Hand-over note after the visit to the schools' buying group.

They need a flat-packed cardboard humanoid robot kit for coding lessons. A pupil folds it, then programs it to show faces, play tones and sense light, warmth, movement and whether a thing in its hands conducts. It need not move by itself. They expect 10,000 a year, and it must be a cheap product.

The controller keeps the outline and edge connector of the BBC micro:bit, because the schools own boards and clip leads for it:
- 51.6 × 42 × 1.6 mm, with five 4 mm rings along the lower edge
- two buttons 40 mm apart in front, and reset on the back
- micro USB and a two-pole battery socket at the top edge

Display, buttons, reset and sockets must stay usable on the finished robot. A USB plug goes in with up to 35 N and comes out with up to 25 N.

Targets:
- Standing: at most 350 mm high, 200 mm wide and 120 mm deep, and under 250 g.
- Card parts lie flat in a box 340 × 310 mm inside.
- It stays up on a desk tilted 10° in any direction.
- Each hand grips things up to 5 mm thick and 10 g. A 10 N poke at a hand, with the robot held, must not push the gripper in.
- It runs on 3 V batteries for a six-hour school day. Pupils switch it off and change the batteries without taking it apart.
- One sensor is used at a time. The others stay inside the robot, so that nothing gets lost.
- Pupils build it without glue, screws or tools, and can take it apart again.
- The lesson book's small alien friend rides on the robot and can be taken off.

Use is indoors, on dry desks.

We are a carton cutter with a small electronics bench. We cut solid card only, not corrugated, and we have no gluing line.

---

## What a lesson does to it

Nothing is driven, so the loads come from hands, plugs and the desk.

- **USB plug:** 35 N down on the board's upper edge, 25 N up on the way out.
- **Tilt:** 10° with everything stowed. The soles lie flat to 43 mm behind the chest's face.
- **Buttons:** 1.6 N each, high on the robot.
- **Hands:** 10 g each, and a 10 N poke.
- **Supply:** at most 43 mA. Six hours take 43 × 6 = 258 mAh.

## The main choices

| Question | Chosen | Alternative | Why it loses |
|---|---|---|---|
| Sheet | 1 mm card | 2 mm card | About 184 cm³ of card at 0.7 g/cm³ is 129 g; doubled, it passes 250 g alone |
| Board | Behind the face | In the chest | A push at 170 mm height still tips the robot at 0.37 N, far under 1.6 N, and the buttons no longer make eyes |
| Cells | Two AAA, about 1,000 mAh | A coin cell, about 220 mAh | Less than 258 mAh |
| Their place | Low in the torso | In the head | See below |
| Back | Separate blank | Hinged to a side wall | The blank grows from 306 to at least 357 mm; the box has 340 |
| Locks | Sliding hooks and sprung prongs | Friction tabs | Solid card hardly crushes, so a tab's grip would hang on tenths of a millimetre |

## Keeping a tall card figure upright

I estimate the centre of mass 150 mm up and 13 mm behind the chest's face. Backward is the worst direction: atan((43 − 13)/150) = 11°. Holder and cells weigh 29 g. Raised 185 mm into the head, they would lift the centre by 29/216 × 185 = 25 mm, and the angle would fall to 9.7°. So the holder stands on the crotch, 4.5 mm behind the chest's face.

A push on an eye, 295 mm up, tips the robot at 2.1 N × 30/295 = 0.2 N. No card robot of this mass would stand 1.6 N there. The eyes are therefore pinched, with a finger behind the head.

## Two locks that need no glue

**Hooks** pass their slots freely, slide 5 mm and sit behind the sheet. They carry the lasting loads.

**Prongs** bend in the card's plane, where it is stiff. The usual prong is 4 mm wide and 26 mm long, with a catch of 0.8 mm. Its strain is 1.5 × 4 × 0.8/26² = 0.7%.

The back hooks into the side walls and slides up. Each arm then goes into its shoulder from the front, and its fork snaps through the back. That fork also stops the back from sliding down again. Each leg has two barbs that catch under the top of its foot, with 0.2 mm of play. Their upper edges slope at 50°, so that the foot can be pulled off. On a desk tilted 10° backward the weight falls 13 + 150 × tan 10° = 39 mm behind the chest's face, still within the legs' 40 mm, so the play costs nothing there. Forward it falls 13 mm ahead of the legs and pulls each rear barb with only 2.1 × 13/40/2 = 0.3 N.

## The plug's 35 N, from face to floor

The board stands on a cradle with two doubled cheeks, so four card edges carry it: 35/(4 × 1 × 1.6) = 5.5 N/mm². The cheeks also back the board 3 mm beside the eye buttons. Below the cradle, the chest panel and a post on the module rack prop the shoulder.

When the plug is pulled, the board rises about 0.2 mm and meets the fold between face and crown. Four forks with 50° ramps then hold the head. I expect a usual prong to let go at about 4.4 N, which makes 17.5 N for two forks. The plug pulls near the face, though, 37 mm ahead of the rear edge on which the head tips. Four equal forks, 27.5 and 12.5 mm ahead of that edge, would hold at most 17.5 × (27.5 + 12.5)/37 = 19 N there, below 25 N.

The front prongs are therefore 21 mm long, which makes them (26/21)³ = 1.9 times as stiff. Their two forks hold 33 N. As the head tips, the rear forks rise only 12.5/27.5 = 45% as far, so they give at most 0.45 × 17.5 = 8 N when the front ones let go. The head then holds at most (33 × 27.5 + 8 × 12.5)/37 = 27 N at the plug. Their strain rises to 1.5 × 4 × 0.8/21² = 1.1%. Steeper ramps would hold too, but could jam on slightly rougher card. The head lifts off harder than with equal forks: a pupil tips it back by the face, with about 25 N.

## Hands, leads and sensors

Each hand is a bought crocodile clip, 139 mm from the other. It opens 22°, so its 15 mm jaw gives 2 × 15 × sin 11° = 5.7 mm. The 8 mm hand hole squeezes the 8.4 mm boot. A slotted stop behind the boot passes a poke to the back.

Four 1.5 mm leads leave the board's rings. Yellow (3 V) and blue (P1) go to the hands; red (P0) and black (ground) go to the speaker. They enter under the face's cheeks and through 9.5 mm holes, which pass a booted clip.

Three sensor boards hang on a shelf behind a hatch in the back, with their clips parked on their own rings. In use, one is taken out and clipped to the controller. Its rings pass 3 V and ground on to the hand's and speaker's clips.

The same hatch gives access to the cells and the 3 mm slide switch. The battery leads are 400 mm long, and their slack lets the head lift off.

## Pieces and how they are made

At 10,000 a year a steel-rule die pays for itself: one stroke cuts and creases a blank. It asks for 1 mm inside radii at the folds and at least 3 mm of waste beside tabs and prongs. One foot, one arm and one stop each serve both sides.

| Piece | Count | Material | Process |
|---|---|---|---|
| Body, back, leg liner, head | 1 each | Card | Die-cut and creased |
| Foot, arm, hand stop | 2 each | Card | Die-cut and creased |
| Battery seat, board cradle, module rack | 1 each | Card | Die-cut and creased |
| Alien | 1 | Card | Die-cut, no creases |
| Controller board | 1 | FR4 | Board making, then soldering |
| Motion, temperature and light boards | 1 each | FR4 | Board making, then soldering |
| Clips with boots | 15 | Plated steel, soft PVC | Bought |
| Holder with switch, 2 AAA cells, plug and socket, 3 push switches, speaker, sensor elements | 1 set | – | Bought |

## The order a pupil follows

1. Fold the body and hook the cradle into its shoulder.
2. Strap the holder into its seat. Press the speaker into the rack and hang the sensors.
3. Hook liner, seat and rack to the back. Thread the leads, hook the back into the body and slide it up.
4. Fit clips and stops into the arms, and plug the arms in.
5. Push the feet on.
6. Plug the battery lead into the board, lay the board behind the face, clip on the leads and snap the head down.
7. Slide the alien home on the shoulder.

## Check against the brief

- **Height 350 mm:** met, 318 mm to the crown and about 319 over the battery lead.
- **Width 200, depth 120 mm:** met, 177 mm with the alien's claw, and 100 mm from clip tips to hatch catches.
- **Under 250 g:** met, 216 g. 129 g of card, 55 g of bought parts and 12 g of boards make 196 g, and leads add perhaps 20 g.
- **Flat box:** met, the largest blank is about 306 × 281 mm.
- **10° tilt:** 11° by estimate; to be tested, since the margin is thin.
- **USB, 35 N in and 25 N out:** 35 N in is to be tested, for crushed card edges. 25 N out: at most 27 N by estimate, with a hand on the body, since the robot weighs only 2 N; to be tested, since the margin is thin and the grip hangs on the card's friction.
- **Controller:** 51.6 × 42 × 1.6 mm, five 4 mm rings, buttons 40 mm apart, reset behind and the battery socket at the top edge, as asked. The edge contacts, micro USB socket and LEDs aren't in the model yet.
- **Display, controls and sockets usable:** the display's 4 × 4 = 16 mm fit the face's 21 mm window. The USB plug's fit in the crown's slot is to be checked once its socket is drawn. Met for the rest, but the eyes must be pinched. Reset is reached through an opening in the head's back, and needs a finger on the face in the same way.
- **Grip 5 mm:** met, 5.7 mm at the tips, so a 5 mm thing goes in 15 − 5/(2 × sin 11°) = 1.9 mm, but the clip must be drawn out of the hand on its lead to be squeezed open. **10 g per hand:** to be tested for slip.
- **10 N poke:** to be tested.
- **Six hours at 3 V:** met by capacity, 258 of about 1,000 mAh.
- **Switch and cells without dismantling:** met, through the hatch. The lower cell sits half below the hatch's edge, so it is drawn back and then lifted out.
- **Senses and tones, sensors stowed:** met. Clips must be moved to use a sensor.
- **No glue, screws or tools:** met for building. Taking apart is to be tested: the feet must come off before the back can slide down, and their barbs lie hidden inside, behind the tucked toe and heel. Beside the leg (50 − 38.5)/2 − 1 = 4.8 mm is left, too little for a finger. The barbs' sloped upper edges therefore let each foot be pulled off, at about 2 × 4.4 × (26/28)³ = 7 N, as their prongs are 28 mm long. How often the prongs survive rebuilding is to be tested too, above all the head's short ones.
- **Alien:** met, though its 1.2 mm feelers will tear first.
- **Cheap:** open, since the kit is not costed. That must be done for 10,000 a year before release, with the 15 clips and four circuit boards first.

## What is to be done next

Besides the costing and the undrawn board parts, three tests hold up the release:

1. Head: pull a plug out at 25 N with the body held, then lift the head off by its face.
2. Feet: take the robot apart by hand and try the 10° tilt. Then rebuild it until a prong fails.
3. Board and hands: push a plug in at 35 N, poke each hand at 10 N and let each hold 10 g, 5 mm thick.

design.py (build123d, millimetres) builds the pieces and their assembly, and ends with product, the parts list, where each made piece names the folder of its shop programs. Its other words: bodies: what moves as one, the first standing still; joins: how the copies of a body hold; joints: a tree, each at 0 in the pose drawn; flexible: thin and springy; followers: pushed along until they touch; cables: drawn only; order: each copy with the way it comes from, and how far; show: about six seconds of the product at work; bends: pressed aside as the other moves; limbs: a latch, tab or flap that bends as part of its piece; yearly: how many are made in a year; spec: the ratings, loads, sizes and flows of such a product; tools: tool points with their payload. Part 1 of 2:

FILE: design.py
"""A robot of folded card round a pocket controller board. x to the right, y to the rear, z up; the chest lies on y = 0."""
import math

from build123d import *


# Card, creases and locks
T = 1
CREASE_R = T  # inside a fold
FOLD = CREASE_R + T  # outside a fold
PLAY = 0.3  # between two sheets that slide past each other
TIGHT = 0.1  # where a lock seats
SLOT_W = T + 0.6
KNIFE = 0.5  # the cut of a single knife, which takes out no waste; wider than it opens
RELIEF = 3  # the narrowest waste beside a tab or prong
HOOK, SMALL_HOOK = 10, 6  # necks of the hooks, which pass their slots freely and are then slid home
HOOK_H, SLIDE, HOOK_LEAD = 5, 5, 1.5  # a hook's depth, its slide and its lead-in
PRONG_W, PRONG_L = 4, 26  # a prong bends in the card's plane: 0.7% strain over its catch, at 1.5 N
FORK = 2 * PRONG_W + RELIEF  # two prongs that are barbed outward
CATCH, BARB_L = 0.8, 5  # how far a barb stands past its slot, and its lead-in
LIP = 11  # slotted lips behind the back
TAB_INSET = 6  # from a sheet's edge to its folded hooks
TUCK, TUCK_R = 12, 5  # depth and corners of the tuck flaps
LEAD_HOLE = 9.5  # passes a clip in its boot

# Body
BODY_W, BODY_D = 112, 40
SHOULDER_Z, SHOULDER_H, SPAN = 245, 36, 170
CROTCH_Z, LEG_GAP = 92, 35
ARMPIT_Z = SHOULDER_Z - SHOULDER_H
BACK_Y = BODY_D - T
SIDE_TOP = SHOULDER_Z - 4
LEG_W = (BODY_W - LEG_GAP) / 2
LEG_X = (BODY_W + LEG_GAP) / 4
SIDE_HOOKS = (44, 120, 178)  # heights of the back's hooks
LINER_HOOKS = (20, 70)
NECK_HOLE = (25.6, 12)  # x, y of the leads' way into the torso
NECK_FORKS, CRADLE_HOOKS = (12.5, 27.5), (10.5, 27)  # y of the head's and the cradle's locks
ARM_HOLE_Y = 28  # the hand leads' way into the torso
BEARER_W = 60  # the back's ledge under the head
HATCH_W, HATCH_Z, HATCH_H = 76, 100, 104  # door to the switch, the cells and the sensors
HATCH_FORK_X, HATCH_FORK, HATCH_RAMP = 13.5, 8, 45
THUMB_W, THUMB_H = 18, 12  # notches over its corners
SEAT_W, SEAT_Z = 70, 98  # the battery holder stands low and forward, so that the robot bears a tilt of 10 degrees
HOLDER_Y, STRAP_X = 4.5, 37  # the holder's closed side, and the legs of the strap over it

# Feet and arms
FOOT_W, FOOT_H, TOE_Y, HEEL_Y = 50, 37, -45, 45
SOLE_HOOKS = (-33, -13)
ANKLE_PRONG_L, ANKLE_RAMP = 28, 50
ARM_W, ARM_H, ARM_REACH = 26, 33, 35
ARM_SEAT = 14  # how far the arm's box reaches into the shoulder
ARM_STEP = (6, 3.5)  # one edge of the outer wall steps down: how far behind the hand's face, and how deep
ARM_X = (BODY_W + ARM_W) / 2 + PLAY
ARM_Z = SHOULDER_Z - SHOULDER_H / 2
HAND_HOLE, HAND_OUT = 8, 19  # the hole, 0.4 under the boot, and how far the clip stands out of it; to be squeezed, the clip is drawn out on its lead
STOP_Y, STOP_HOLE, STOP_LEG = -19.7, 6, (24, 8)  # the stop behind the boot's belly: its front, its hole, and its legs' height at root and end

# Head, from the shoulder's top
HEAD_W, HEAD_H = 72, 73  # the crown's top lies 0.85 over the micro USB socket's mouth; a plug goes home at up to 1.3
HEAD_RAMP, FRONT_PRONG_L = 50, 21  # the front prongs are shorter and so stiffer, to hold the head when a plug is pulled
CHEEK_Z, MOUTH_W, MOUTH_Z = 5, 52, 39.5
WINDOW_W, WINDOW_Z = 21, 60
EYE_D, EYE_PITCH, EYE_Z = 10, 40, 50.5
PORT_X, PORT_Y, PORT_SLIT_X = (-23, 5.5), (2.5, 9.5), 23  # slot over the battery socket, reset button and USB socket; it passes the battery plug
CHIN_W, CHIN_H, CHIN_Y = 54, 20, 5.5
CRADLE_W, LEDGE_H = 35, 5.5  # the cheeks stand between the clips, close behind the eye buttons
SHELF_Z, SHELF_Y, POST_Y, POST_Z, CHEEK_FOLD_Z = 40, 8, 15, 55, 26
REACH_IN, REACH_IN_AT = (52, 28), (0, 54)  # fingers' way to the reset button and the board

# Alien, from between its feet
ALIEN_X, ALIEN_Y = -64.5, 17
ALIEN_R, ALIEN_Z = 18.5, 29
ALIEN_LEG = (5, 9.5)
ALIEN_TOE, ALIEN_INSTEP = 20.5, (13, 6.5)
ALIEN_ARM, ALIEN_ARM_W = ((17.5, 31), (21, 24), (21.5, 14.5)), 3.6
CLAW_R, CLAW_W = 5, 2.4
FEELER, FEELER_W, FEELER_BALL = ((4, 46.5), (9.5, 52.5), (17, 55)), 1.2, 5.4
ALIEN_HOOK, ALIEN_TAB, ALIEN_TAB_H = -8, 13, 2.5  # they slide toward the head; the hook grips the shoulder's top without play, so that it stands upright
ALIEN_NIB = 0.4  # under one sole: it presses the shoulder's top down and clicks into the slot's free end

# Controller board: the BBC micro:bit's outline and edge connector; from its middle, seen from the front
BOARD_W, BOARD_H, BOARD_T = 51.6, 42, 1.6
BOARD_R = (0.5, 3)  # lower and upper corners
FINGER_PITCH = 1.27
RING_X = [n * FINGER_PITCH for n in (-17, -9, 0, 9, 17)]
RING_Y, RING_HOLE = -14.4, 4
LED_PITCH = 4
RESET_AT, SOCKET_AT = (-9.6, 15.2), (-19, 15)
BOARD_Y = T + 0.3  # its front: the switches' legs bear on the face
BOARD_Z = SHOULDER_Z + EYE_Z

# Tactile switch 6 x 6 x 4.3, surface mount
SWITCH_W, SWITCH_BODY_H, SWITCH_H, SWITCH_SPAN, SWITCH_LEG_PITCH, SWITCH_LEG = 6, 3.4, 4.3, 9, 4.5, 0.7
BUTTON_D, BUTTON_TRAVEL = 3.5, 0.25

# JST PH, two poles at 2.0
SOCKET_W, SOCKET_L, SOCKET_H, POLE_PITCH, POLE = 7.9, 6, 5.5, 2, 0.5
PLUG_W, PLUG_L, PLUG_H, PLUG_IN, PLUG_TIGHT = 5.8, 6.8, 4, 5, 0.05

# Battery holder with its slide switch, and AAA cells (IEC LR03)
HOLDER_L, HOLDER_W, HOLDER_H, HOLDER_WALL, CELL_PITCH = 62, 24.5, 12, 1.5, 11.5
BAY_L = 49  # the cells' bays; the switch lies beyond them
BAY_X = (BAY_L - HOLDER_L) / 2 + HOLDER_WALL
SLIDER_X, SLIDER_W, SLIDER_H, SLIDER_FOOT, SLIDER_TRAVEL = 25, 3.4, 3, 6, 3
CELL_D, CELL_L, CELL_PIP = 10.3, 44.3, (3.7, 1.2)
CONTACT_T, CONTACT_WIRE, CONTACT_PRESS = 0.4, 0.5, 0.3
CELL_Z = HOLDER_WALL + CELL_D / 2
CELL_LIP_Z = CELL_Z + 2.2  # lips that a cell clicks under

# Crocodile clip, 28 mm: the hinge at the origin, the jaws toward +x
CLIP_JAW, CLIP_TAIL, CLIP_W, CLIP_T, CLIP_PIN = 15, 13, 3.8, 0.3, 1
CLIP_TIP_H, CLIP_H, CLIP_TAIL_H, CLIP_OPEN = 1, 2.1, 3.3, 22
TOOTH_PITCH, TEETH = 1.1, 4
BOOT_WALL, BOOT_END = 0.5, -28
BOOT = ((6, 2.6, 3.8), (1, 3.6, 4), (-4.5, 4.2, 4.2), (-12, 4.5, 4.5), (-17, 3.7, 3.7), (-22, 2.4, 2.4), (BOOT_END, 2.1, 2.1))  # x, half width, half height
RING_BITE = 6.5  # how far the jaws reach over a board's edge
LEAD_D, BATTERY_LEAD_D = 1.5, 1

# Modules in the torso
SENSOR_W, SENSOR_H, SENSOR_T = 30, 34, 1
SENSOR_X = (-27, 0, 27)  # motion, temperature, light: they hang edge-on behind the hatch, above the cells
LAP_Y, LAP_L = 13, 10  # the slot by which a sensor hangs on the rack's shelf: its upper side and its straight length
NIB_IN, NIB_R, NIB_H = 2.5, 1.5, 0.5  # a nib in the slot, which drops into a hole in the shelf
SENSOR_RINGS = [(n * 8 * FINGER_PITCH, -13) for n in (-1, 0, 1)]  # 3 V, signal, GND
ELEMENT_AT, ELEMENT_HOLE, ELEMENT_LEG = (7, 5), 0.8, 0.45
BEAD_PITCH, LDR_PITCH, CAN_CIRCLE = 2.54, 3.4, 5.08  # the legs of the thermistor, of the GL5528 and of the detector's TO-5 can
BEAD_LEGS = [(0, -BEAD_PITCH / 2), (0, BEAD_PITCH / 2)]
LDR_LEGS = [(0, -LDR_PITCH / 2), (0, LDR_PITCH / 2)]
CAN_LEGS = [(0, -CAN_CIRCLE / 2), (CAN_CIRCLE / 2, 0), (0, CAN_CIRCLE / 2)]  # pins 1, 2 and 3, a quarter turn apart
LEAD_PADS, PAD_HOLE = [(-12 + 4 * n, 5) for n in range(3)], 0.7
GRIP_DROP, GRIP_HOLE = 9, 2  # each lead is threaded through a hole under its pad, which takes the pull
LENS_D, LENS_H = 10, 9
LDR_D, LDR_FLAT, LDR_H, BEAD_D, ELEMENT_STAND = 5.1, 4.3, 2, 2.6, 1
SPEAKER_D, SPEAKER_H, SPEAKER_Z, SPEAKER_PORT, SPEAKER_EARS = 24, 4.5, 218, 3, (35, 7)
GRILLE_R, GRILLE_HOLE = 6.5, 3.2
RACK_W, RACK_Y, RACK_Z, RACK_POST_W = 85, 4.5, (191, 226), 31
RACK_SHELF_Z, RACK_HOOKS = 196, (202, 223)
SENSOR_Y = BACK_Y - PLAY - SENSOR_W / 2
LAP_MID = SENSOR_Y - SENSOR_W / 2 + LAP_L  # where the slots of sensor and shelf meet

X, Y, Z = Vector(1, 0, 0), Vector(0, 1, 0), Vector(0, 0, 1)


def at_x(x):
    """Sketch plane with y, z; it extrudes toward +x."""
    return Plane.YZ.offset(x)


def at_y(y):
    """Sketch plane with x, z; it extrudes toward the front."""
    return Plane.XZ.offset(-y)


def at_z(z):
    """Sketch plane with x, y; it extrudes upward."""
    return Plane.XY.offset(z)


def panel(u0, u1, v0, v1, side=None, r=TUCK_R):
    """A rectangle between its edges; the two corners toward side are rounded."""
    with BuildSketch() as sheet:
        with Locations(((u0 + u1) / 2, (v0 + v1) / 2)):
            Rectangle(abs(u1 - u0), abs(v1 - v0))
        if side:
            fillet(sheet.vertices().group_by(Axis((0, 0, 0), side))[-1], r)
    return sheet.sketch


def outline(*corners):
    """A straight-edged shape."""
    with BuildSketch() as shape:
        with BuildLine():
            Polyline(*corners, close=True)
        make_face()
    return shape.sketch


def hook(u, v, toward, nose, neck=HOOK, throat=T + TIGHT):
    """A hook with its root at u, v, standing out toward that angle; its nose points to the left (1) or right (-1), behind a sheet that fills its throat."""
    heel, toe, top = -neck / 2, neck / 2 + SLIDE - PLAY, throat + HOOK_H
    corners = [(0, heel), (top - HOOK_LEAD, heel), (top, heel + HOOK_LEAD), (top, toe - HOOK_LEAD), (top - HOOK_LEAD, toe),
               (throat + T, toe), (throat, toe - HOOK_LEAD), (throat, neck / 2), (0, neck / 2)]
    return outline(*[(a, nose * b) for a, b in corners]).moved(Location((u, v), toward))


def hook_slot(u, v, nose, neck=HOOK, wide=SLOT_W):
    """The slot for a hook whose nose points toward that angle; the neck seats on its end."""
    return panel(-neck / 2 - SLIDE - PLAY, neck / 2, -wide / 2, wide / 2).moved(Location((u, v), nose))


def fork(u, v, toward, ramp=90, wide=FORK, long=PRONG_L):
    """Two prongs that spring together to pass a sheet at u, v, toward that angle. Square barbs are pinched to let go; ramped ones are pulled."""
    reach, barb = T + TIGHT, wide / 2 + TIGHT + CATCH
    crest = reach + (TIGHT + CATCH) * math.tan(math.radians(90 - ramp))
    prong = [(reach - long, RELIEF / 2), (crest + BARB_L, RELIEF / 2), (crest + BARB_L, wide / 2 - T), (crest, barb), (reach, wide / 2), (reach - long, wide / 2)]
    with BuildSketch() as prongs:
        add(outline(*prong))
        mirror(about=Plane.XZ)
    return prongs.sketch.moved(Location((u, v), toward))


def fork_room(u, v, toward, wide=FORK, long=PRONG_L):
    """What is cut out of a panel, so that its fork stands free."""
    return panel(T + TIGHT - long, 0, -wide / 2 - RELIEF, wide / 2 + RELIEF).moved(Location((u, v), toward))


def lock_slot(u, v, along, neck=FORK, wide=SLOT_W):
    """The slot for a fork or a plain tab, lying at that angle."""
    return panel(-neck / 2 - TIGHT, neck / 2 + TIGHT, -wide / 2, wide / 2).moved(Location((u, v), along))


def ankle_barb(x, out):
    """The barb on a leg's edge that catches under the top of the foot; its upper edge slopes, so that the foot can be pulled off."""
    z, past = FOOT_H - T - TIGHT, TIGHT + CATCH
    return outline((x, z), (x + out * past, z - past * math.tan(math.radians(90 - ANKLE_RAMP))), (x, z - 2 * BARB_L))


def ankle_room(x, out):
    """The cut that leaves this barb on a prong, inside the foot."""
    z, inner, far = FOOT_H - T - TIGHT, x - out * PRONG_W, x - out * (PRONG_W + RELIEF)
    return outline((x, z), (inner, z), (inner, z - ANKLE_PRONG_L), (far, z - ANKLE_PRONG_L), (far, FOOT_H), (x, FOOT_H))


def crease(corner, length, one, other):
    """A square fold. corner: the middle of its outer edge, as if it were sharp; one, other: the ways in which the two panels leave it."""
    with BuildPart() as fold:
        with BuildSketch(Plane(Vector(corner) + (one + other) * FOLD, x_dir=-one, z_dir=one.cross(other))):
            Circle(FOLD)
            Circle(CREASE_R, mode=Mode.SUBTRACT)
            Rectangle(FOLD, FOLD, align=Align.MIN, mode=Mode.INTERSECT)
        extrude(amount=length / 2, both=True)
    return fold.part


def make_body():
    """Chest and legs, with the side walls and the shoulder bar folded from them."""
    side, end, top = BODY_W / 2, SPAN / 2, SHOULDER_Z
    wall_mid, wall_h = (T + SIDE_TOP) / 2, SIDE_TOP - T
    with BuildPart() as body:
        with BuildSketch(at_y(T)):  # chest and leg
            add(panel(0, side - FOLD, T, top - FOLD))
            add(panel(0, LEG_GAP / 2, 0, CROTCH_Z), mode=Mode.SUBTRACT)
            add(ankle_room(LEG_GAP / 2, -1), mode=Mode.SUBTRACT)
            add(ankle_barb(LEG_GAP / 2, -1))
        extrude(amount=T)
        add(crease((side, 0, wall_mid), wall_h, -X, Y))
        with BuildSketch(at_x(side - T)):  # side wall, which runs on up beside the arm's socket
            add(panel(FOLD, BACK_Y - FOLD, T, SIDE_TOP))
            add(hook_slot(BACK_Y / 2 - TIGHT, ARMPIT_Z + T / 2, 180), mode=Mode.SUBTRACT)
            with Locations((ARM_HOLE_Y, ARM_Z - (FORK + RELIEF) / 2)):
                Circle(LEAD_HOLE / 2, mode=Mode.SUBTRACT)
        extrude(amount=T)
        add(crease((side, BACK_Y, wall_mid), wall_h, -Y, -X))
        with BuildSketch(at_y(BACK_Y)):  # lip for the back's hooks
            add(panel(side - LIP, side - FOLD, T, SIDE_TOP, -X))
            for z in SIDE_HOOKS:
                add(hook_slot(side - TAB_INSET - T + TIGHT, z, 90, wide=FOLD), mode=Mode.SUBTRACT)
        extrude(amount=T)
        add(crease(((side - FOLD) / 2, 0, top), side - FOLD, -Z, Y))
        with BuildSketch(at_z(top - T)):  # top of the shoulder
            add(panel(0, end - FOLD, FOLD, BACK_Y))
            add(panel(side + T, end - FOLD, 0, FOLD))
            for y in NECK_FORKS:
                add(lock_slot(HEAD_W / 2 - T - PLAY / 2, y, 90, wide=SLOT_W + T + PLAY), mode=Mode.SUBTRACT)
            for y in CRADLE_HOOKS:
                add(hook_slot((CRADLE_W - T) / 2, y, -90, SMALL_HOOK), mode=Mode.SUBTRACT)
            with Locations(NECK_HOLE):
                Circle(LEAD_HOLE / 2, mode=Mode.SUBTRACT)
        extrude(amount=T)
        add(crease((end, BACK_Y / 2, top), BACK_Y, -X, -Z))
        with BuildSketch(at_x(end - T)):  # end of the shoulder
            add(panel(0, BACK_Y, ARMPIT_Z + FOLD, top - FOLD))
        extrude(amount=T)
        add(crease((end, BACK_Y / 2, ARMPIT_Z), BACK_Y, Z, -X))
        with BuildSketch(at_z(ARMPIT_Z)):  # armpit: skewed rearward to hook into the side wall, then kept square by the back
            add(panel(side + TIGHT, end - FOLD, 0, BACK_Y))
            add(hook(side + TIGHT, BACK_Y / 2, 180, 1, throat=T + 2 * TIGHT))
        extrude(amount=T)
        mirror(about=Plane.YZ)
        with BuildSketch(at_z(top - T)):  # the alien's place
            for x in (ALIEN_HOOK, ALIEN_TAB):
                add(hook_slot(ALIEN_X + x, ALIEN_Y - T / 2, 0, SMALL_HOOK))
        extrude(amount=T, mode=Mode.SUBTRACT)
    return body.part


def make_back():
    """Shuts the body: it hooks into the side walls' lips and is slid up, and the arms' forks then pin it.."""
    side, gap, ear = BODY_W / 2, LEG_GAP / 2, SPAN / 2 - T - PLAY
    hooks = [(side, -1, z) for z in SIDE_HOOKS] + [(gap, 1, z) for z in LINER_HOOKS]  # the sides' point up, the liner's down
    opening, hatch_top, bearer_z = HATCH_W / 2 + KNIFE, HATCH_Z + HATCH_H, SHOULDER_Z - T
    tuck_z = (ARMPIT_Z + FOLD + SLIDE, SHOULDER_Z - FOLD - T)
    with BuildPart() as back:
        with BuildSketch(at_y(BODY_D)):
            add(panel(0, side, T, SHOULDER_Z))
            add(panel(side, ear - FOLD, ARMPIT_Z, SHOULDER_Z))
            add(panel(0, gap, 0, CROTCH_Z), mode=Mode.SUBTRACT)
            for edge, way, z in hooks:  # room for the hooks that fold forward
                add(panel(edge, edge + way * (TAB_INSET + FOLD), z + way * (HOOK / 2 + RELIEF), z - way * (HOOK / 2 + SLIDE + RELIEF)), mode=Mode.SUBTRACT)
            add(ankle_room(side, 1), mode=Mode.SUBTRACT)
            add(ankle_barb(side, 1))
            add(lock_slot(ARM_X - (ARM_W - T) / 2, ARM_Z, 90), mode=Mode.SUBTRACT)
            for z in RACK_HOOKS:
                add(hook_slot((RACK_W - T) / 2, z, -90, SMALL_HOOK), mode=Mode.SUBTRACT)
            add(panel(0, BEARER_W / 2 + RELIEF, bearer_z - FOLD, SHOULDER_Z), mode=Mode.SUBTRACT)
        extrude(amount=T)
        add(crease((BEARER_W / 4, BODY_D, bearer_z), BEARER_W / 2, -Z, -Y))
        with BuildSketch(at_z(bearer_z - T)):  # bears the shoulder's top, and rises behind the cradle's rear hooks to bolt them
            add(panel(0, BEARER_W / 2, CRADLE_HOOKS[-1] + SMALL_HOOK / 2 + TIGHT, BODY_D - FOLD))
        extrude(amount=T)
        for edge, way, z in hooks:
            x = edge + way * TAB_INSET
            add(crease((x, BODY_D, z), HOOK, X * way, -Y))
            with BuildSketch(at_x(x)):
                add(hook(BODY_D - FOLD, z, 180, way, throat=TIGHT + T * (z == LINER_HOOKS[-1])))  # the upper ones of the legs take the battery seat too
            extrude(amount=way * T)
        add(crease((ear, BODY_D, sum(tuck_z) / 2), tuck_z[1] - tuck_z[0], -X, -Y))
        with BuildSketch(at_x(ear - T)):  # tucked into the shoulder's end
            add(panel(BODY_D - TUCK, BODY_D - FOLD, *tuck_z, -X))
        extrude(amount=T)
        mirror(about=Plane.YZ)
        with BuildSketch(at_y(BODY_D)):
            add(panel(-opening, opening, HATCH_Z, hatch_top + KNIFE))  # the hatch, cut on three sides and creased along the fourth
            add(panel(-HATCH_W / 2, HATCH_W / 2, HATCH_Z, hatch_top, Y), mode=Mode.SUBTRACT)
            for way in (-1, 1):
                add(lock_slot(way * HATCH_FORK_X, RACK_SHELF_Z + T / 2, 0, HATCH_FORK))
                add(panel(way * (opening - THUMB_W), way * opening, hatch_top, hatch_top + THUMB_H, Y))
            with Locations((0, SPEAKER_Z)):
                Circle(GRILLE_HOLE / 2)
                with PolarLocations(GRILLE_R, 6, 30):
                    Circle(GRILLE_HOLE / 2)
        extrude(amount=T, mode=Mode.SUBTRACT)
    return back.part


def make_leg_liner():
    """The crotch and the inner walls of both legs."""
    gap, wall_top = LEG_GAP / 2, CROTCH_Z - CREASE_R
    lip_top = wall_top - RELIEF
    with BuildPart() as liner:
        with BuildSketch(at_z(CROTCH_Z)):
            add(panel(0, gap - CREASE_R, T, BACK_Y))
        extrude(amount=T)
        add(crease((gap + T, BODY_D / 2, CROTCH_Z + T), BODY_D - 2 * (T + FOLD), -X, -Z))
        with BuildSketch(at_x(gap)):
            add(panel(T + FOLD, BACK_Y - FOLD, T, wall_top))
        extrude(amount=T)
        add(crease((gap, T, (T + lip_top) / 2), lip_top - T, Y, X))
        with BuildSketch(at_y(2 * T)):  # lip behind the leg's front
            add(panel(gap + FOLD, gap + LIP, T, lip_top, X))
        extrude(amount=T)
        add(crease((gap, BACK_Y, (T + lip_top) / 2), lip_top - T, -Y, X))
        with BuildSketch(at_y(BACK_Y)):  # lip for the back's hooks
            add(panel(gap + FOLD, gap + LIP, T, lip_top, X))
            for z in LINER_HOOKS:
                add(hook_slot(gap + TAB_INSET + T - TIGHT, z, -90, wide=FOLD), mode=Mode.SUBTRACT)
        extrude(amount=T)
        mirror(about=Plane.YZ)
    return liner.part


def make_battery_seat():
    """A bridge over the crotch, with a window in which the battery holder stands and a strap over its top."""
    side, astride, crotch, rear = SEAT_W / 2, LEG_GAP / 2 + T + PLAY, CROTCH_Z + T, BACK_Y - T
    strap_y, strap_z = (HOLDER_Y, HOLDER_Y + HOLDER_H), crotch + HOLDER_W + PLAY + T
    strap_mid, hook_y, bay = sum(strap_y) / 2, strap_y[1] - SMALL_HOOK / 2, HOLDER_L / 2 - RELIEF
    with BuildPart() as seat:
        with BuildSketch(at_z(SEAT_Z - T)):
            add(panel(0, side, T + FOLD, rear - FOLD))
            add(panel(0, HOLDER_L / 2 + PLAY, strap_y[0] - PLAY, strap_y[1] + PLAY), mode=Mode.SUBTRACT)
            add(panel(-bay, bay, strap_y[1], rear - FOLD - RELIEF, Y), mode=Mode.SUBTRACT)  # the lower cell and the switch are free behind
        extrude(amount=T)
        add(crease((side / 2, T, SEAT_Z), side, Y, -Z))
        with BuildSketch(at_y(2 * T)):  # front leg, behind the chest
            add(panel(0, side, crotch, SEAT_Z - FOLD))
            add(panel(astride, side, crotch - RELIEF, crotch))
        extrude(amount=T)
        add(crease((side / 2, rear, SEAT_Z), side, -Y, -Z))
        with BuildSketch(at_y(rear)):  # rear leg, on the back's hook
            add(panel(0, side, crotch, SEAT_Z - FOLD))
            add(panel(astride, side, LINER_HOOKS[-1] - HOOK - RELIEF, crotch, -Y))
            add(hook_slot(LEG_GAP / 2 + TAB_INSET + T - TIGHT, LINER_HOOKS[-1], -90, wide=FOLD), mode=Mode.SUBTRACT)
        extrude(amount=T)
        mirror(about=Plane.YZ)
        with BuildSketch(at_z(SEAT_Z - T)):  # eye for the strap's hook
            add(panel(side, STRAP_X + PLAY + RELIEF, strap_y[0], strap_y[1] + SLIDE + PLAY + RELIEF, X, RELIEF))
            add(hook_slot(STRAP_X - T / 2, hook_y - TIGHT, -90, SMALL_HOOK), mode=Mode.SUBTRACT)
        extrude(amount=T)
        add(crease((-STRAP_X, strap_mid, SEAT_Z - T), HOLDER_H, X, Z))
        for way in (-1, 1):  # the strap's legs
            with BuildSketch(at_x(way * STRAP_X)):
                add(panel(*strap_y, SEAT_Z + (CREASE_R if way < 0 else TIGHT), strap_z - FOLD))
                if way > 0:
                    add(hook(hook_y, SEAT_Z + TIGHT, -90, -1, SMALL_HOOK, T + 2 * TIGHT))
            extrude(amount=-way * T)
            add(crease((way * STRAP_X, strap_mid, strap_z), HOLDER_H, X * -way, -Z))
        with BuildSketch(at_z(strap_z - T)):
            add(panel(FOLD - STRAP_X, STRAP_X - FOLD, *strap_y))
        extrude(amount=T)
    return seat.part


def make_foot():
    """A sleeve that is skewed to hook its sole shut, and is kept square by the tucked toe and heel; its origin lies under the middle of the shin."""
    side, inner, front = FOOT_W / 2, FOOT_W / 2 - T - PLAY, TOE_Y + FOLD
    rear, flap_z = HEEL_Y - FOLD, (FOLD + T, FOOT_H - FOLD - T)
    lip_y, lip_z = (front, -RELIEF), T + PLAY
    hook_x = side - TAB_INSET
    with BuildPart() as foot:
        with BuildSketch(at_z(FOOT_H - T)):  # top, with the leg's opening
            add(panel(-side + FOLD, side - FOLD, front, HEEL_Y))
            add(panel(-LEG_W / 2 - TIGHT, LEG_W / 2 + TIGHT, -TIGHT, BODY_D + TIGHT), mode=Mode.SUBTRACT)
        extrude(amount=T)
        for way in (-1, 1):  # side walls
            add(crease((way * side, (front + HEEL_Y) / 2, FOOT_H), HEEL_Y - front, X * -way, -Z))
            with BuildSketch(at_x(way * side)):
                add(panel(front, HEEL_Y, FOLD + lip_z * (way > 0), FOOT_H - FOLD))
                if way > 0:
                    add(panel(lip_y[1] + RELIEF, HEEL_Y, lip_z, FOLD + lip_z))
            extrude(amount=-way * T)
        add(crease((-side, (front + rear - T) / 2, 0), rear - T - front, Z, X))
        with BuildSketch(at_z(0)):  # sole
            add(panel(-side + FOLD, side, front, rear - T))
            add(panel(-inner + FOLD, inner - FOLD, rear - T, rear))
            add(panel(hook_x - FOLD, side, SOLE_HOOKS[0] - SMALL_HOOK / 2 - RELIEF, SOLE_HOOKS[-1] + SMALL_HOOK / 2 + SLIDE + RELIEF), mode=Mode.SUBTRACT)
        extrude(amount=T)
        for y in SOLE_HOOKS:
            add(crease((hook_x, y, 0), SMALL_HOOK, -X, Z))
            with BuildSketch(at_x(hook_x - T)):
                add(hook(y, FOLD, 90, -1, SMALL_HOOK, lip_z + T + TIGHT - FOLD))
            extrude(amount=T)
        add(crease((side, sum(lip_y) / 2, lip_z), lip_y[1] - lip_y[0], Z, -X))
        with BuildSketch(at_z(lip_z)):  # the lip that they hook into
            add(panel(side - LIP, side - FOLD, *lip_y, -X, FOLD))
            for y in SOLE_HOOKS:
                add(hook_slot(hook_x - T + TIGHT, y + TIGHT, 90, SMALL_HOOK, FOLD), mode=Mode.SUBTRACT)
        extrude(amount=T)
        add(crease((0, TOE_Y, FOOT_H), 2 * (inner - FOLD), Y, -Z))
        with BuildSketch(at_y(TOE_Y + T)):  # toe
            add(panel(-inner + FOLD, inner - FOLD, 0, FOOT_H - FOLD))
        extrude(amount=T)
        add(crease((0, HEEL_Y, 0), 2 * (inner - FOLD), -Y, Z))
        with BuildSketch(at_y(HEEL_Y)):  # heel
            add(panel(-inner + FOLD, inner - FOLD, FOLD, FOOT_H - T - PLAY))
        extrude(amount=T)
        for way in (-1, 1):  # tuck flaps of both
            for y, into in ((TOE_Y, 1), (HEEL_Y, -1)):
                add(crease((way * inner, y, FOOT_H / 2), flap_z[1] - flap_z[0], X * -way, Y * into))
                with BuildSketch(at_x(way * inner)):
                    add(panel(y + into * FOLD, y + into * TUCK, *flap_z, X * into))
                extrude(amount=-way * T)
    return foot.part


def make_arm():
    """The hand's face with four walls folded back; the wall toward -x runs on and locks into the back. Its origin is the middle of the socket's mouth."""
    w, h, face = ARM_W / 2, ARM_H / 2, -ARM_REACH
    root, wall = face + FOLD, h - T - PLAY
    with BuildPart() as arm:
        with BuildSketch(at_y(face + T)):
            Rectangle(ARM_W - 2 * FOLD, ARM_H - 2 * FOLD)
            Circle(HAND_HOLE / 2, mode=Mode.SUBTRACT)
        extrude(amount=T)
        for way in (-1, 1):
            add(crease((0, face, way * h), ARM_W - 2 * FOLD, Z * -way, Y))
            with BuildSketch(at_z(way * h)):  # top and bottom
                add(panel(-w + FOLD, w - FOLD, root, root + T))
                add(panel(-w, w, root + T, ARM_SEAT, Y, FOLD))
            extrude(amount=-way * T)
            add(crease((way * w, face, 0), ARM_H - 2 * FOLD, X * -way, Y))
            with BuildSketch(at_x(way * w)):  # side walls, between them
                add(panel(root, root + T, -h + FOLD, h - FOLD))
                add(panel(root + T, BACK_Y if way < 0 else BODY_D - TUCK - T, -wall, wall, X, FOLD))
                if way < 0:  # the lead lies in the gap beside the fork
                    add(fork_room(BACK_Y, 0, 0), mode=Mode.SUBTRACT)
                    add(fork(BACK_Y, 0, 0))
                else:
                    add(panel(face + ARM_STEP[0], BODY_D, -wall, ARM_STEP[1] - wall), mode=Mode.SUBTRACT)
            extrude(amount=-way * T)
    return arm.part


def make_hand_stop():
    """A slotted wall in the arm that takes the boot's tail, with two legs that stand on the back."""
    w, h = ARM_W / 2 - T - PLAY, ARM_H / 2 - T - PLAY
    root, end = (high / 2 for high in STOP_LEG)
    with BuildPart() as stop:
        with BuildSketch(at_y(STOP_Y + T)):
            Rectangle(2 * (w - FOLD), 2 * h)
            Circle(STOP_HOLE / 2, mode=Mode.SUBTRACT)
            add(panel(-RELIEF / 2, RELIEF / 2, 0, h), mode=Mode.SUBTRACT)  # the lead's way in
        extrude(amount=T)
        for way in (-1, 1):
            add(crease((way * w, STOP_Y, 0), 2 * root, X * -way, Y))
            with BuildSketch(at_x(way * w)):
                add(outline((STOP_Y + FOLD, -root), (BACK_Y, -end), (BACK_Y, end), (STOP_Y + FOLD, root)))
            extrude(amount=-way * T)
    return stop.part


def make_head():
    """Face, sides and back folded down from the crown; its origin lies on the shoulder's top."""
    side, inner, top = HEAD_W / 2, HEAD_W / 2 - T - PLAY, HEAD_H
    flat, flap_top = inner - FOLD, HEAD_H - FOLD - T
    with BuildPart() as head:
        with BuildSketch(at_z(top - T)):  # crown
            add(panel(-side + FOLD, side - FOLD, FOLD, BODY_D - FOLD))
            add(panel(*PORT_X, *PORT_Y), mode=Mode.SUBTRACT)
            add(panel(PORT_X[1], PORT_SLIT_X, PORT_Y[0], PORT_Y[0] + KNIFE), mode=Mode.SUBTRACT)
        extrude(amount=T)
        add(crease((0, 0, top), 2 * flat, Y, -Z))
        with BuildSketch(at_y(T)):  # face
            add(panel(-flat, flat, CHEEK_Z, top - FOLD))
            add(panel(-MOUTH_W / 2, MOUTH_W / 2, 0, MOUTH_Z, Y, T), mode=Mode.SUBTRACT)
            add(panel(-WINDOW_W / 2, WINDOW_W / 2, 0, WINDOW_Z, Y, T), mode=Mode.SUBTRACT)
            with Locations((-EYE_PITCH / 2, EYE_Z), (EYE_PITCH / 2, EYE_Z)):
                Circle(EYE_D / 2, mode=Mode.SUBTRACT)
        extrude(amount=T)
        add(crease((0, BODY_D, top), 2 * flat, -Y, -Z))
        with BuildSketch(at_y(BODY_D)):  # back
            add(panel(-flat, flat, 0, top - FOLD))
            with Locations(REACH_IN_AT):
                RectangleRounded(*REACH_IN, TUCK_R, mode=Mode.SUBTRACT)
        extrude(amount=T)
        for way in (-1, 1):
            add(crease((way * side, BODY_D / 2, top), BODY_D - 2 * FOLD, X * -way, -Z))
            with BuildSketch(at_x(way * side)):  # side, with plain tabs beside the forks
                add(panel(FOLD, BODY_D - FOLD, 0, top - FOLD))
                for y in NECK_FORKS:
                    add(panel(y - FORK / 2, y + FORK / 2, -HOOK_H, 0, -Y, RELIEF))
            extrude(amount=-way * T)
            for y, into, fork_y, long in zip((0, BODY_D), (1, -1), NECK_FORKS, (FRONT_PRONG_L, PRONG_L)):  # tuck flaps, whose forks lock face and back into the shoulder
                add(crease((way * inner, y, (CHEEK_Z + flap_top) / 2), flap_top - CHEEK_Z, X * -way, Y * into))
                with BuildSketch(at_x(way * inner)):
                    add(panel(y + into * FOLD, y + into * TUCK, CHEEK_Z, flap_top, X * into))
                    add(panel(y + into * FOLD, fork_y + into * FORK / 2, CHEEK_Z, PRONG_L + TUCK))
                    add(fork_room(fork_y, 0, -90, long=long), mode=Mode.SUBTRACT)
                    add(fork(fork_y, 0, -90, HEAD_RAMP, long=long))
                extrude(amount=-way * T)
    return head.part


def make_cradle():
    """The chin, and two doubled cheeks that hook into the shoulder, carry the board and back its eye buttons."""
    side, rear = CRADLE_W / 2, BACK_Y - PLAY
    flat, rib = side - FOLD, side - T - PLAY
    floor, front, behind = rib - FOLD, CHIN_Y + FOLD, BOARD_Y + BOARD_T
    seat, rib_y = EYE_Z - BOARD_H / 2, (front + RELIEF, rear - FOLD - HOOK_H - T)
    ledge = [(behind, seat), (PLAY, seat), (PLAY, seat - LEDGE_H), (CHIN_Y, CHIN_H + T), (front, CHIN_H + T)]
    with BuildPart() as cradle:
        with BuildSketch(at_y(rear)):  # rear wall
            add(panel(0, flat, FOLD, SHELF_Z - FOLD))
        extrude(amount=T)
        add(crease((floor / 2, rear, 0), floor, Z, -Y))
        with BuildSketch(at_z(0)):  # floor
            add(panel(0, floor, front, rear - FOLD))
        extrude(amount=T)
        add(crease((floor / 2, CHIN_Y, 0), floor, Y, Z))
        with BuildSketch(at_y(CHIN_Y + T)):  # chin
            add(panel(0, CHIN_W / 2, FOLD, CHIN_H))
            add(panel(floor + T, CHIN_W / 2, 0, FOLD))
        extrude(amount=T)
        add(crease((rib, sum(rib_y) / 2, 0), rib_y[1] - rib_y[0], -X, Z))
        with BuildSketch(at_x(rib - T)):  # rib, which doubles the cheek's ledge
            add(outline(*ledge, (rib_y[0], CHIN_H - T), (rib_y[0], FOLD), (rib_y[1], FOLD), (rib_y[0], seat + RELIEF), (behind + T, seat + RELIEF), (behind, seat + T)))
        extrude(amount=T)
        add(crease((side, rear, (FOLD + T + CHEEK_FOLD_Z) / 2), CHEEK_FOLD_Z - FOLD - T, -X, -Y))
        with BuildSketch(at_x(side - T)):  # cheek; its post leads the board in, and has a lip that the shelf tucks under
            add(outline(*ledge, (front, 0), (rear - FOLD - T, 0), (rear - FOLD - T, SHELF_Z - T), (POST_Y, SHELF_Z - T), (POST_Y, SHELF_Z + PLAY),
                        (POST_Y + PLAY + CATCH, SHELF_Z + PLAY), (POST_Y - RELIEF, POST_Z), (front, POST_Z), (behind, EYE_Z + T)))
            add(panel(rear - FOLD - T, rear - FOLD, FOLD + T, CHEEK_FOLD_Z))
            for y in CRADLE_HOOKS:
                add(hook(y, 0, -90, -1, SMALL_HOOK))
        extrude(amount=T)
        add(crease((flat / 2, rear, SHELF_Z), flat, -Z, -Y))
        with BuildSketch(at_z(SHELF_Z - T)):  # shelf, whose slots tie the cheeks together
            add(panel(0, flat, SHELF_Y, rear - FOLD))
            add(panel(flat, side + PLAY + RELIEF, SHELF_Y, rear - FOLD - RELIEF))
            add(panel(side - T - PLAY, side + PLAY, SHELF_Y, POST_Y + PLAY), mode=Mode.SUBTRACT)
        extrude(amount=T)
        mirror(about=Plane.YZ)
    return cradle.part


def make_rack():
    """Hooks into the back. Its web seats the speaker and props the shoulder under the board."""
    side, web_z, shelf_end = RACK_W / 2, RACK_SHELF_Z + FOLD, LAP_MID + LAP_L
    flat, tab_y = side - FOLD, (LAP_MID + BACK_Y) / 2
    with BuildPart() as rack:
        with BuildSketch(at_y(RACK_Y + T)):  # web
            add(panel(0, flat, web_z, RACK_Z[1]))
            add(panel(0, RACK_POST_W / 2, web_z, SHOULDER_Z - T))
            with Locations((0, SPEAKER_Z)):
                Circle(SPEAKER_D / 2 - TIGHT, mode=Mode.SUBTRACT)
        extrude(amount=T)
        add(crease((side, RACK_Y, (web_z + T + RACK_Z[1]) / 2), RACK_Z[1] - web_z - T, -X, Y))
        with BuildSketch(at_x(side - T)):  # flange
            add(panel(RACK_Y + FOLD, BACK_Y, web_z + T, RACK_Z[1]))
            add(panel(RACK_Y + FOLD + T, BACK_Y, RACK_Z[0], web_z + T))
            add(lock_slot(tab_y, RACK_SHELF_Z + T / 2, 0, HOOK), mode=Mode.SUBTRACT)
            for z in RACK_HOOKS:
                add(hook(BACK_Y, z, 0, -1, SMALL_HOOK))
        extrude(amount=T)
        add(crease((flat / 2, RACK_Y, RACK_SHELF_Z), flat, Z, Y))
        with BuildSketch(at_z(RACK_SHELF_Z)):  # shelf
            add(panel(0, flat, RACK_Y + FOLD, shelf_end))
            add(panel(SENSOR_X[-1] + TAB_INSET, side - T - PLAY, LAP_MID, BACK_Y))  # the hatch shuts against it
            add(panel(flat, BODY_W / 2 - LIP - PLAY, tab_y - HOOK / 2, tab_y + HOOK / 2, X, T))
            for x in SENSOR_X[1:]:
                add(panel(x - SLOT_W / 2, x + SLOT_W / 2, LAP_MID, shelf_end), mode=Mode.SUBTRACT)
                add(outline((x, shelf_end - RELIEF), (x + HOOK_LEAD, shelf_end), (x - HOOK_LEAD, shelf_end)), mode=Mode.SUBTRACT)
                with Locations((x, LAP_MID - LAP_L + NIB_IN)):
                    Circle(RELIEF / 2, mode=Mode.SUBTRACT)
            add(fork_room(HATCH_FORK_X, BACK_Y, 90, HATCH_FORK), mode=Mode.SUBTRACT)
            add(fork(HATCH_FORK_X, BACK_Y, 90, HATCH_RAMP, HATCH_FORK))
        extrude(amount=T)
        mirror(about=Plane.YZ)
    return rack.part


def make_alien():
    """A flat figure; its origin lies between its soles."""
    wrist, nib = ALIEN_ARM[-1], ALIEN_HOOK - SMALL_HOOK / 2 - SLIDE - PLAY + TIGHT
    with BuildPart() as alien:
        with BuildSketch(at_y(0)):
            add(panel(*ALIEN_LEG, 0, ALIEN_Z))
            with BuildLine():  # foot
                ThreePointArc((ALIEN_TOE, 0), ALIEN_INSTEP, (ALIEN_LEG[1] - 1, ALIEN_INSTEP[1] - 1))
                Polyline((ALIEN_LEG[1] - 1, ALIEN_INSTEP[1] - 1), (ALIEN_LEG[1] - 1, 0), (ALIEN_TOE, 0))
            make_face()
            SlotArc(Edge.make_three_point_arc(*ALIEN_ARM), ALIEN_ARM_W)
            SlotArc(Edge.make_circle(CLAW_R, Plane((wrist[0], wrist[1] - CLAW_R - 0.5)), 20, 160), CLAW_W)
            SlotArc(Edge.make_three_point_arc(*FEELER), FEELER_W)
            with Locations(FEELER[-1]):
                Circle(FEELER_BALL / 2)
            mirror(about=Plane.YZ)
            with Locations((0, ALIEN_Z)):
                Circle(ALIEN_R)
            add(hook(ALIEN_HOOK, 0, -90, 1, SMALL_HOOK, T))
            add(outline((nib, 0), (nib, -ALIEN_NIB), (nib + RELIEF, 0)))
            add(panel(ALIEN_TAB - SMALL_HOOK / 2, ALIEN_TAB + SMALL_HOOK / 2, -ALIEN_TAB_H, 0, -Y, T))
        extrude(amount=T)
    return alien.part


def make_controller_board():
    """The bare board, LED side up."""
    with BuildPart() as board:
        with BuildSketch() as outline:
            Rectangle(BOARD_W, BOARD_H)
            fillet(outline.vertices().group_by(Axis.Y)[0], BOARD_R[0])
            fillet(outline.vertices().group_by(Axis.Y)[-1], BOARD_R[1])
            with Locations(*[(x, RING_Y) for x in RING_X]):
                Circle(RING_HOLE / 2, mode=Mode.SUBTRACT)  # for clips and 4 mm banana plugs
        extrude(amount=BOARD_T)
    return board.part


def make_sensor_board(legs):
    """A sensor's bare board: a slot to hang by, three rings for clips, and holes for its element and its leads."""
    with BuildPart() as board:
        with BuildSketch():
            RectangleRounded(SENSOR_W, SENSOR_H, T)
            with Locations((-SENSOR_W / 2, LAP_Y - SLOT_W / 2)):
                SlotCenterToCenter(2 * LAP_L, SLOT_W, mode=Mode.SUBTRACT)
            with Locations((NIB_IN - SENSOR_W / 2, LAP_Y + NIB_R - NIB_H)):
                Circle(NIB_R)
            with Locations(*SENSOR_RINGS):
                Circle(RING_HOLE / 2, mode=Mode.SUBTRACT)  # for clips and 4 mm banana plugs
            with Locations(ELEMENT_AT), Locations(*legs):
                Circle(ELEMENT_HOLE / 2, mode=Mode.SUBTRACT)
            with Locations(*LEAD_PADS):
                Circle(PAD_HOLE / 2, mode=Mode.SUBTRACT)
                with Locations((0, -GRIP_DROP)):
                    Circle(GRIP_HOLE / 2, mode=Mode.SUBTRACT)
        extrude(amount=SENSOR_T)
    return board.part


def make_light_board():
    return make_sensor_board(LDR_LEGS)


def make_temperature_board():
    return make_sensor_board(BEAD_LEGS)


def make_motion_board():
    return make_sensor_board(CAN_LEGS)


def element_legs(places, top):
    """Wire legs through a sensor's board, whose face lies on z = 0."""
    with BuildPart() as legs:
        with BuildSketch(at_z(top)):
            with Locations(*places):
                Circle(ELEMENT_LEG / 2)
        extrude(amount=-top - SENSOR_T - 1)
    return legs.part


def make_photoresistor():
    with BuildPart() as cell:
        with BuildSketch():
            Circle(LDR_D / 2)
            Rectangle(LDR_FLAT, LDR_D, mode=Mode.INTERSECT)
        extrude(amount=LDR_H)
        add(element_legs(LDR_LEGS, LDR_H / 2))
    return cell.part


def make_thermistor():
    with BuildPart() as bead:
        with BuildSketch():
            SlotCenterToCenter(BEAD_PITCH, BEAD_D, rotation=90)
        extrude(amount=BEAD_PITCH + BEAD_D / 2)
        fillet(bead.faces().sort_by(Axis.Z)[-1].edges(), BEAD_D / 2 - 0.1)
        add(element_legs(BEAD_LEGS, ELEMENT_STAND))
    return bead.part


def make_motion_detector():
    """A pyroelectric detector under its lens cap."""
    with BuildPart() as detector:
        with BuildSketch():
            Circle(LENS_D / 2)
        extrude(amount=LENS_H - LENS_D / 2)
        with Locations((0, 0, LENS_H - LENS_D / 2)):
            Sphere(LENS_D / 2, arc_size1=0, align=None)
        add(element_legs(CAN_LEGS, ELEMENT_STAND))
    return detector.part


def make_speaker():
    """A cased piezo sounder with two ears, its port toward +z."""
    with BuildPart() as speaker:
        with BuildSketch():
            SlotOverall(*SPEAKER_EARS)
        extrude(amount=T)
        with BuildSketch():
            Circle(SPEAKER_D / 2)
        extrude(amount=SPEAKER_H)
        chamfer(speaker.faces().sort_by(Axis.Z)[-1].edges(), 0.5)
        with Locations((0, 0, SPEAKER_H)):
            Hole(SPEAKER_PORT / 2, SPEAKER_H / 2)
    return speaker.part


def make_switch_body():
    w = SWITCH_W / 2
    leg = [(w - 0.3, 1), (w - 0.3, 1.3), (w + 0.7, 1.3), (w + 0.7, 0.3), (SWITCH_SPAN / 2, 0.3), (SWITCH_SPAN / 2, 0), (w + 0.4, 0), (w + 0.4, 1)]
    with BuildPart() as body:
        with BuildSketch():
            RectangleRounded(SWITCH_W, SWITCH_W, 0.4)
        extrude(amount=SWITCH_BODY_H)
        with BuildSketch(at_z(SWITCH_BODY_H)):  # the pegs that rivet its steel cover on
            with GridLocations(SWITCH_LEG_PITCH, SWITCH_LEG_PITCH, 2, 2):
                Circle(0.45)
        extrude(amount=0.3)
        with Locations((0, 0, SWITCH_BODY_H)):
            Hole(BUTTON_D / 2 + 0.05, 1 + BUTTON_TRAVEL)
        with BuildSketch(at_y(-SWITCH_LEG_PITCH / 2), at_y(SWITCH_LEG_PITCH / 2)):
            with BuildLine():
                Polyline(*leg, close=True)
            make_face()
            mirror(about=Plane.YZ)
        extrude(amount=SWITCH_LEG / 2, both=True)
    return body.part


def make_switch_button():
    with BuildPart() as button:
        with BuildSketch(at_z(SWITCH_H)):
            Circle(BUTTON_D / 2)
        extrude(amount=SWITCH_BODY_H - 1 - SWITCH_H)
        chamfer(button.faces().sort_by(Axis.Z)[-1].edges(), 0.15)
    return button.part


def make_battery_socket():
    """JST PH side entry: it lies on z = 0, and its mouth looks toward +y."""
    mouth = SOCKET_L / 2
    with BuildPart() as socket:
        Box(SOCKET_W, SOCKET_L, SOCKET_H, align=(Align.CENTER, Align.CENTER, Align.MIN))
        with BuildSketch(at_y(mouth)):
            with Locations((0, SOCKET_H / 2)):
                Rectangle(PLUG_W - PLUG_TIGHT, PLUG_H - PLUG_TIGHT)
            with Locations((0, SOCKET_H)):  # keyway
                Rectangle(POLE_PITCH, SOCKET_H - PLUG_H + 0.2)
        extrude(amount=PLUG_IN, mode=Mode.SUBTRACT)
        with BuildSketch(at_y(mouth - 1)):  # pins
            with Locations((-POLE_PITCH / 2, SOCKET_H / 2), (POLE_PITCH / 2, SOCKET_H / 2)):
                Rectangle(POLE, POLE)
        extrude(amount=PLUG_IN - 1)
        with BuildSketch(at_y(-mouth)):  # solder tails
            with Locations((-POLE_PITCH / 2, POLE / 2), (POLE_PITCH / 2, POLE / 2)):
                Rectangle(POLE, POLE)
        extrude(amount=2.5)
    return socket.part


def make_battery_plug():
    """JST PHR-2, where it sits in the socket."""
    nose = SOCKET_L / 2 - PLUG_IN
    with BuildPart() as plug:
        with BuildSketch(at_y(nose + PLUG_L)):
            with Locations((0, SOCKET_H / 2)):
                Rectangle(PLUG_W, PLUG_H)
            with Locations((0, (SOCKET_H + PLUG_H) / 2)):  # key
                Rectangle(POLE_PITCH - 0.2, 1.2)
        extrude(amount=PLUG_L)
        with BuildSketch(at_y(nose + PLUG_IN)):
            with Locations((-POLE_PITCH / 2, SOCKET_H / 2), (POLE_PITCH / 2, SOCKET_H / 2)):
                Rectangle(POLE, POLE)
        extrude(amount=PLUG_IN, mode=Mode.SUBTRACT)
    return plug.part

def make_battery_tray():
    with BuildPart() as tray:
        with BuildSketch():
            RectangleRounded(HOLDER_L, HOLDER_W, 1)
        extrude(amount=HOLDER_H)
        for wide, deep in ((CELL_D + 2 * PLAY, CELL_LIP_Z - HOLDER_WALL), (CELL_D - 2 * PLAY, HOLDER_H)):  # the bays, and the gap between their lips
            with BuildSketch(at_z(HOLDER_WALL)):
                with Locations((BAY_X, 0)), GridLocations(0, CELL_PITCH, 1, 2):
                    Rectangle(BAY_L, wide)
            extrude(amount=deep, mode=Mode.SUBTRACT)
        with Locations((BAY_X, 0, HOLDER_H)):  # room for fingers
            Box(BAY_L / 2, HOLDER_W, HOLDER_H, mode=Mode.SUBTRACT)
        with Locations((SLIDER_X, -SLIDER_TRAVEL / 2, HOLDER_H)):  # the switch's slot
            Box(SLIDER_W + 2 * TIGHT, SLIDER_W + SLIDER_TRAVEL, 2 * SLIDER_H, mode=Mode.SUBTRACT)
            with Locations((0, 0, HOLDER_WALL / 2 - SLIDER_H)):
                Box(SLIDER_FOOT + 2 * TIGHT, SLIDER_W + SLIDER_TRAVEL, HOLDER_WALL + 2 * TIGHT, mode=Mode.SUBTRACT)
    return tray.part


def make_battery_switch():
    """The slider of the holder's switch, at off."""
    with BuildPart() as slider:
        with Locations((SLIDER_X, 0, HOLDER_H)):
            Box(SLIDER_W, SLIDER_W, 2 * SLIDER_H)
            with Locations((0, 0, HOLDER_WALL / 2 - SLIDER_H)):
                Box(SLIDER_FOOT, SLIDER_W, HOLDER_WALL)
        chamfer(slider.faces().sort_by(Axis.Z)[-1].edges(), 0.4)
    return slider.part


def make_battery_contacts():
    """A pip for each cell's plus and a coil for its minus; the holder's own link between the two at +x, through its switch, is left undrawn"""
    wall = BAY_L / 2 - CONTACT_T
    coil_l = 2 * wall - CONTACT_T - CELL_L + CONTACT_PRESS - CONTACT_WIRE / 2
    path = Helix(pitch=coil_l / 3, height=coil_l, radius=0.3 * CELL_D, cone_angle=-15)
    with BuildPart() as coil:
        with BuildSketch(Plane(path @ 0, z_dir=path % 0)):
            Circle(CONTACT_WIRE / 2)
        sweep(path=path, is_frenet=True)
    with BuildPart() as contacts:
        for way in (-1, 1):
            y = way * CELL_PITCH / 2
            with Locations(*[(BAY_X + end * (wall + CONTACT_T / 2), y, CELL_Z) for end in (-1, 1)]):
                Box(CONTACT_T, 0.8 * CELL_D, 0.8 * CELL_D)
            with Locations(Location((BAY_X + way * wall, y, CELL_Z), (0, 90, 0))):
                Cylinder(CELL_PIP[0] / 2, 2 * CONTACT_T)
            with Locations(Location((BAY_X - way * wall, y, CELL_Z), (0, 90 * way, 0))):
                add(coil.part)
    return contacts.part


def make_cell():
    with BuildPart() as cell:
        with BuildSketch():
            Circle(CELL_D / 2)
        extrude(amount=CELL_L - CELL_PIP[1])
        chamfer(cell.edges().filter_by(GeomType.CIRCLE), 0.4)
        with BuildSketch():
            Circle(CELL_PIP[0] / 2)
        extrude(amount=CELL_L)
    return cell.part


def clip_half(up, wide):
    """One toothed half of a clip, a folded channel that narrows to its tip; up is 1 or -1."""
    side = [(CLIP_JAW, 0), (CLIP_JAW, CLIP_TIP_H), (0, CLIP_H), (-CLIP_TAIL, CLIP_TAIL_H), (-CLIP_TAIL, 0.75 * CLIP_TAIL_H), (0, 0)]
    with BuildPart() as half:
        for skin, mode in ((0, Mode.ADD), (CLIP_T, Mode.SUBTRACT)):
            w = wide / 2 - skin
            with BuildSketch(Plane.XZ):
                with BuildLine():
                    Polyline(*[(x - skin, up * (z - skin)) for x, z in side], close=True)
                make_face()
                Circle(CLIP_H / 2 + 0.1)  # the hinge's ears
            flank = extrude(amount=w, both=True, mode=Mode.PRIVATE)
            with BuildSketch():
                with BuildLine():
                    Polyline((-CLIP_JAW, -w), (CLIP_H, -w), (CLIP_JAW, wide / 6 - w), (CLIP_JAW, w - wide / 6), (CLIP_H, w), (-CLIP_JAW, w), close=True)
                make_face()
            add(flank & extrude(amount=CLIP_TAIL_H + 1, both=True, mode=Mode.PRIVATE), mode=mode)
        with Locations(*[Location((CLIP_JAW - (n + 1) * TOOTH_PITCH, 0, 0), (0, 45, 0)) for n in range(TEETH)]):
            Box(TOOTH_PITCH / 2, CLIP_W, TOOTH_PITCH / 2, mode=Mode.SUBTRACT)
    return half.part


def make_clip_body():
    """The half that holds the lead, with the pin and the spring's coil."""
    with BuildPart() as half:
        add(clip_half(-1, CLIP_W))
        Cylinder(CLIP_PIN / 2, CLIP_W + 0.2, rotation=(90, 0, 0))
        Cylinder(CLIP_PIN, CLIP_W / 2, rotation=(90, 0, 0))
    return half.part


def make_clip_jaw():
    with BuildPart() as half:
        add(clip_half(1, CLIP_W - 2 * CLIP_T - 0.2))
        Cylinder(CLIP_PIN / 2 + 0.03, CLIP_W, rotation=(90, 0, 0), mode=Mode.SUBTRACT)
    return half.part


def biting_clip(opened):
    """A whole clip, its jaw held open by what it bites."""
    with BuildPart() as clip:
        add(make_clip_body())
        add(clip_half(1, CLIP_W - 2 * CLIP_T - 0.2).rotate(Axis.Y, -opened))
    return clip.part


def make_ring_clip():
    return biting_clip(bite(BOARD_T))


def make_parked_clip():
    return biting_clip(bite(SENSOR_T))


def make_boot():
    with BuildPart() as boot:
        for wall, mode in ((0, Mode.ADD), (BOOT_WALL, Mode.SUBTRACT)):
            for x, w, h in BOOT:
                with BuildSketch(at_x(x)):
                    Ellipse(w - wall, h - wall)
            loft(mode=mode)
    return boot.part


def bite(thick):
    """How far a clip opens, in degrees, with its jaw flat on a board."""
    return math.degrees(math.atan(thick / (CLIP_JAW - RING_BITE)))


def hanging_clip(board, x, high, thick):
    """The place of a clip that hangs from the lower edge of a board."""
    return board * Location(Plane((x, RING_BITE - high / 2 - CLIP_JAW, thick), x_dir=Y, z_dir=Z)) * Rot(0, bite(thick), 0)


ON_BOARD = Location((0, BOARD_Y + BOARD_T, BOARD_Z), (90, 0, 0))
EYES = [ON_BOARD * Location((way * EYE_PITCH / 2, 0, BOARD_T), (0, 0, 90)) for way in (-1, 1)]
RESET = ON_BOARD * Location((*RESET_AT, 0), (0, 180, 90))
SOCKET = ON_BOARD * Location((*SOCKET_AT, 0), (0, 180, 0))
HOLDER = Location(Plane((0, HOLDER_Y, CROTCH_Z + T + HOLDER_W / 2), x_dir=X, z_dir=Y))
CELL_END = BAY_L / 2 - 2 * CONTACT_T - CELL_L
CELLS = [HOLDER * Location((BAY_X + way * CELL_END, way * CELL_PITCH / 2, CELL_Z), (0, 90 * way, 0)) for way in (-1, 1)]
SENSORS = [Location(Plane((x - SENSOR_T / 2, SENSOR_Y, RACK_SHELF_Z + T - LAP_Y), x_dir=Y, z_dir=X)) for x in SENSOR_X]
ELEMENT = Pos(*ELEMENT_AT, SENSOR_T)
SPEAKER = Location(Plane((0, RACK_Y - T, SPEAKER_Z), x_dir=-X, z_dir=Y))
ARMS = [Location((-ARM_X, 0, ARM_Z), (0, 180, 0)), Location((ARM_X, 0, ARM_Z))]
HAND_Y = -ARM_REACH - HAND_OUT + CLIP_JAW  # of the hand clips' hinges
HANDS = [Location((way * ARM_X, HAND_Y, ARM_Z), (0, 0, -90)) for way in (-1, 1)]
MOUTH = [hanging_clip(ON_BOARD, RING_X[n], BOARD_H, BOARD_T) for n in (0, 1, 3, 4)]  # P0, P1, 3 V, GND
PARKED = [hanging_clip(sensor, x, SENSOR_H, SENSOR_T) for sensor in SENSORS for x, _ in SENSOR_RINGS]  # a stowed sensor's clips bite its own rings
CLIPS = HANDS + MOUTH + PARKED
ON_RINGS, ON_SENSORS = range(2, 6), range(6, len(CLIPS))
BOOT_COLOURS = ["Yellow", "Blue", "Red", "Blue", "Yellow", "Black"] + ["Red", "Yellow", "Black"] * 3


def booted(colour):
    return [place for place, own in zip(CLIPS, BOOT_COLOURS) if own == colour]


def spot(place, x, y, z):
    return (place * Pos(x, y, z)).position


def in_clip(n):
    """A lead's way from where it is soldered in clip n, out of its boot: points, each with its direction."""
    body = CLIPS[n]
    out = spot(body, -1, 0, 0) - body.position
    return [(spot(body, 1 - CLIP_TAIL, 0, CLIP_T + LEAD_D / 2 - CLIP_TAIL_H + 0.1), out), (spot(body, BOOT_END + 5, 0, 0), out), (spot(body, BOOT_END, 0, 0), out)]


def backward(way):
    return [(point, -direction) for point, direction in reversed(way)]


def down_neck(x):
    """In under a cheek, past the chin's end and down through the shoulder."""
    z, bend = SHOULDER_Z + CHEEK_Z / 2, 4 * LEAD_D
    return [(Vector(x, NECK_HOLE[1] - bend, z), Y), (Vector(x - math.copysign(LEAD_D, x), NECK_HOLE[1], z - bend), -Z)]


def to_hand(n):
    """Through the side wall, beside the arm's fork and round a slack loop to hand clip n."""
    way, low, r = 2 * n - 1, ARM_Z - (FORK + RELIEF) / 2, 4.5 * LEAD_D
    near, far, mid = way * (ARM_X - 5), way * (ARM_X - 2), ARM_Z + 2
    return [(Vector(way * (BODY_W / 2 - 2), ARM_HOLE_Y, low), X * way), (Vector(way * (BODY_W / 2 + 2), ARM_HOLE_Y, low), X * way), (Vector(near, ARM_HOLE_Y - r, low), -Y),
            (Vector(near, r, mid - r), -Y), (Vector(near, 0, mid), Z), (Vector((near + far) / 2, r, mid + r), Y), (Vector(far, 2 * r, mid), -Z), (Vector(far, r, mid - r), -Y), *backward(in_clip(n))]


def to_speaker(turn):
    """Over the rack's web to the speaker's rim, at that angle from its top."""
    out = Vector(-math.sin(math.radians(turn)), 0, math.cos(math.radians(turn)))
    middle = Vector(0, RACK_Y - T, SPEAKER_Z)
    return [(middle + out * (SPEAKER_D / 2 + 5), -out), (middle + out * SPEAKER_D / 2, -out)]


def sensor_lead(n):
    """From its pad, back through the hole that takes the pull, down behind the board and into parked clip n."""
    board, (x, y), bend = SENSORS[n // 3], LEAD_PADS[n % 3], 3.2 * LEAD_D
    clip = backward(in_clip(ON_SENSORS[n]))
    tail = clip[0][0]
    return [(spot(board, x, y, SENSOR_T), X), (spot(board, x, y - GRIP_DROP / 2, SENSOR_T + bend), -Z), (spot(board, x, y - GRIP_DROP, SENSOR_T), -X), (spot(board, x, y - GRIP_DROP, 0), -X),
            (spot(board, x, y - GRIP_DROP - bend, -bend), -Z), (tail - X * 2 * bend, -Z), (tail - (X + Z) * bend, X), *clip]
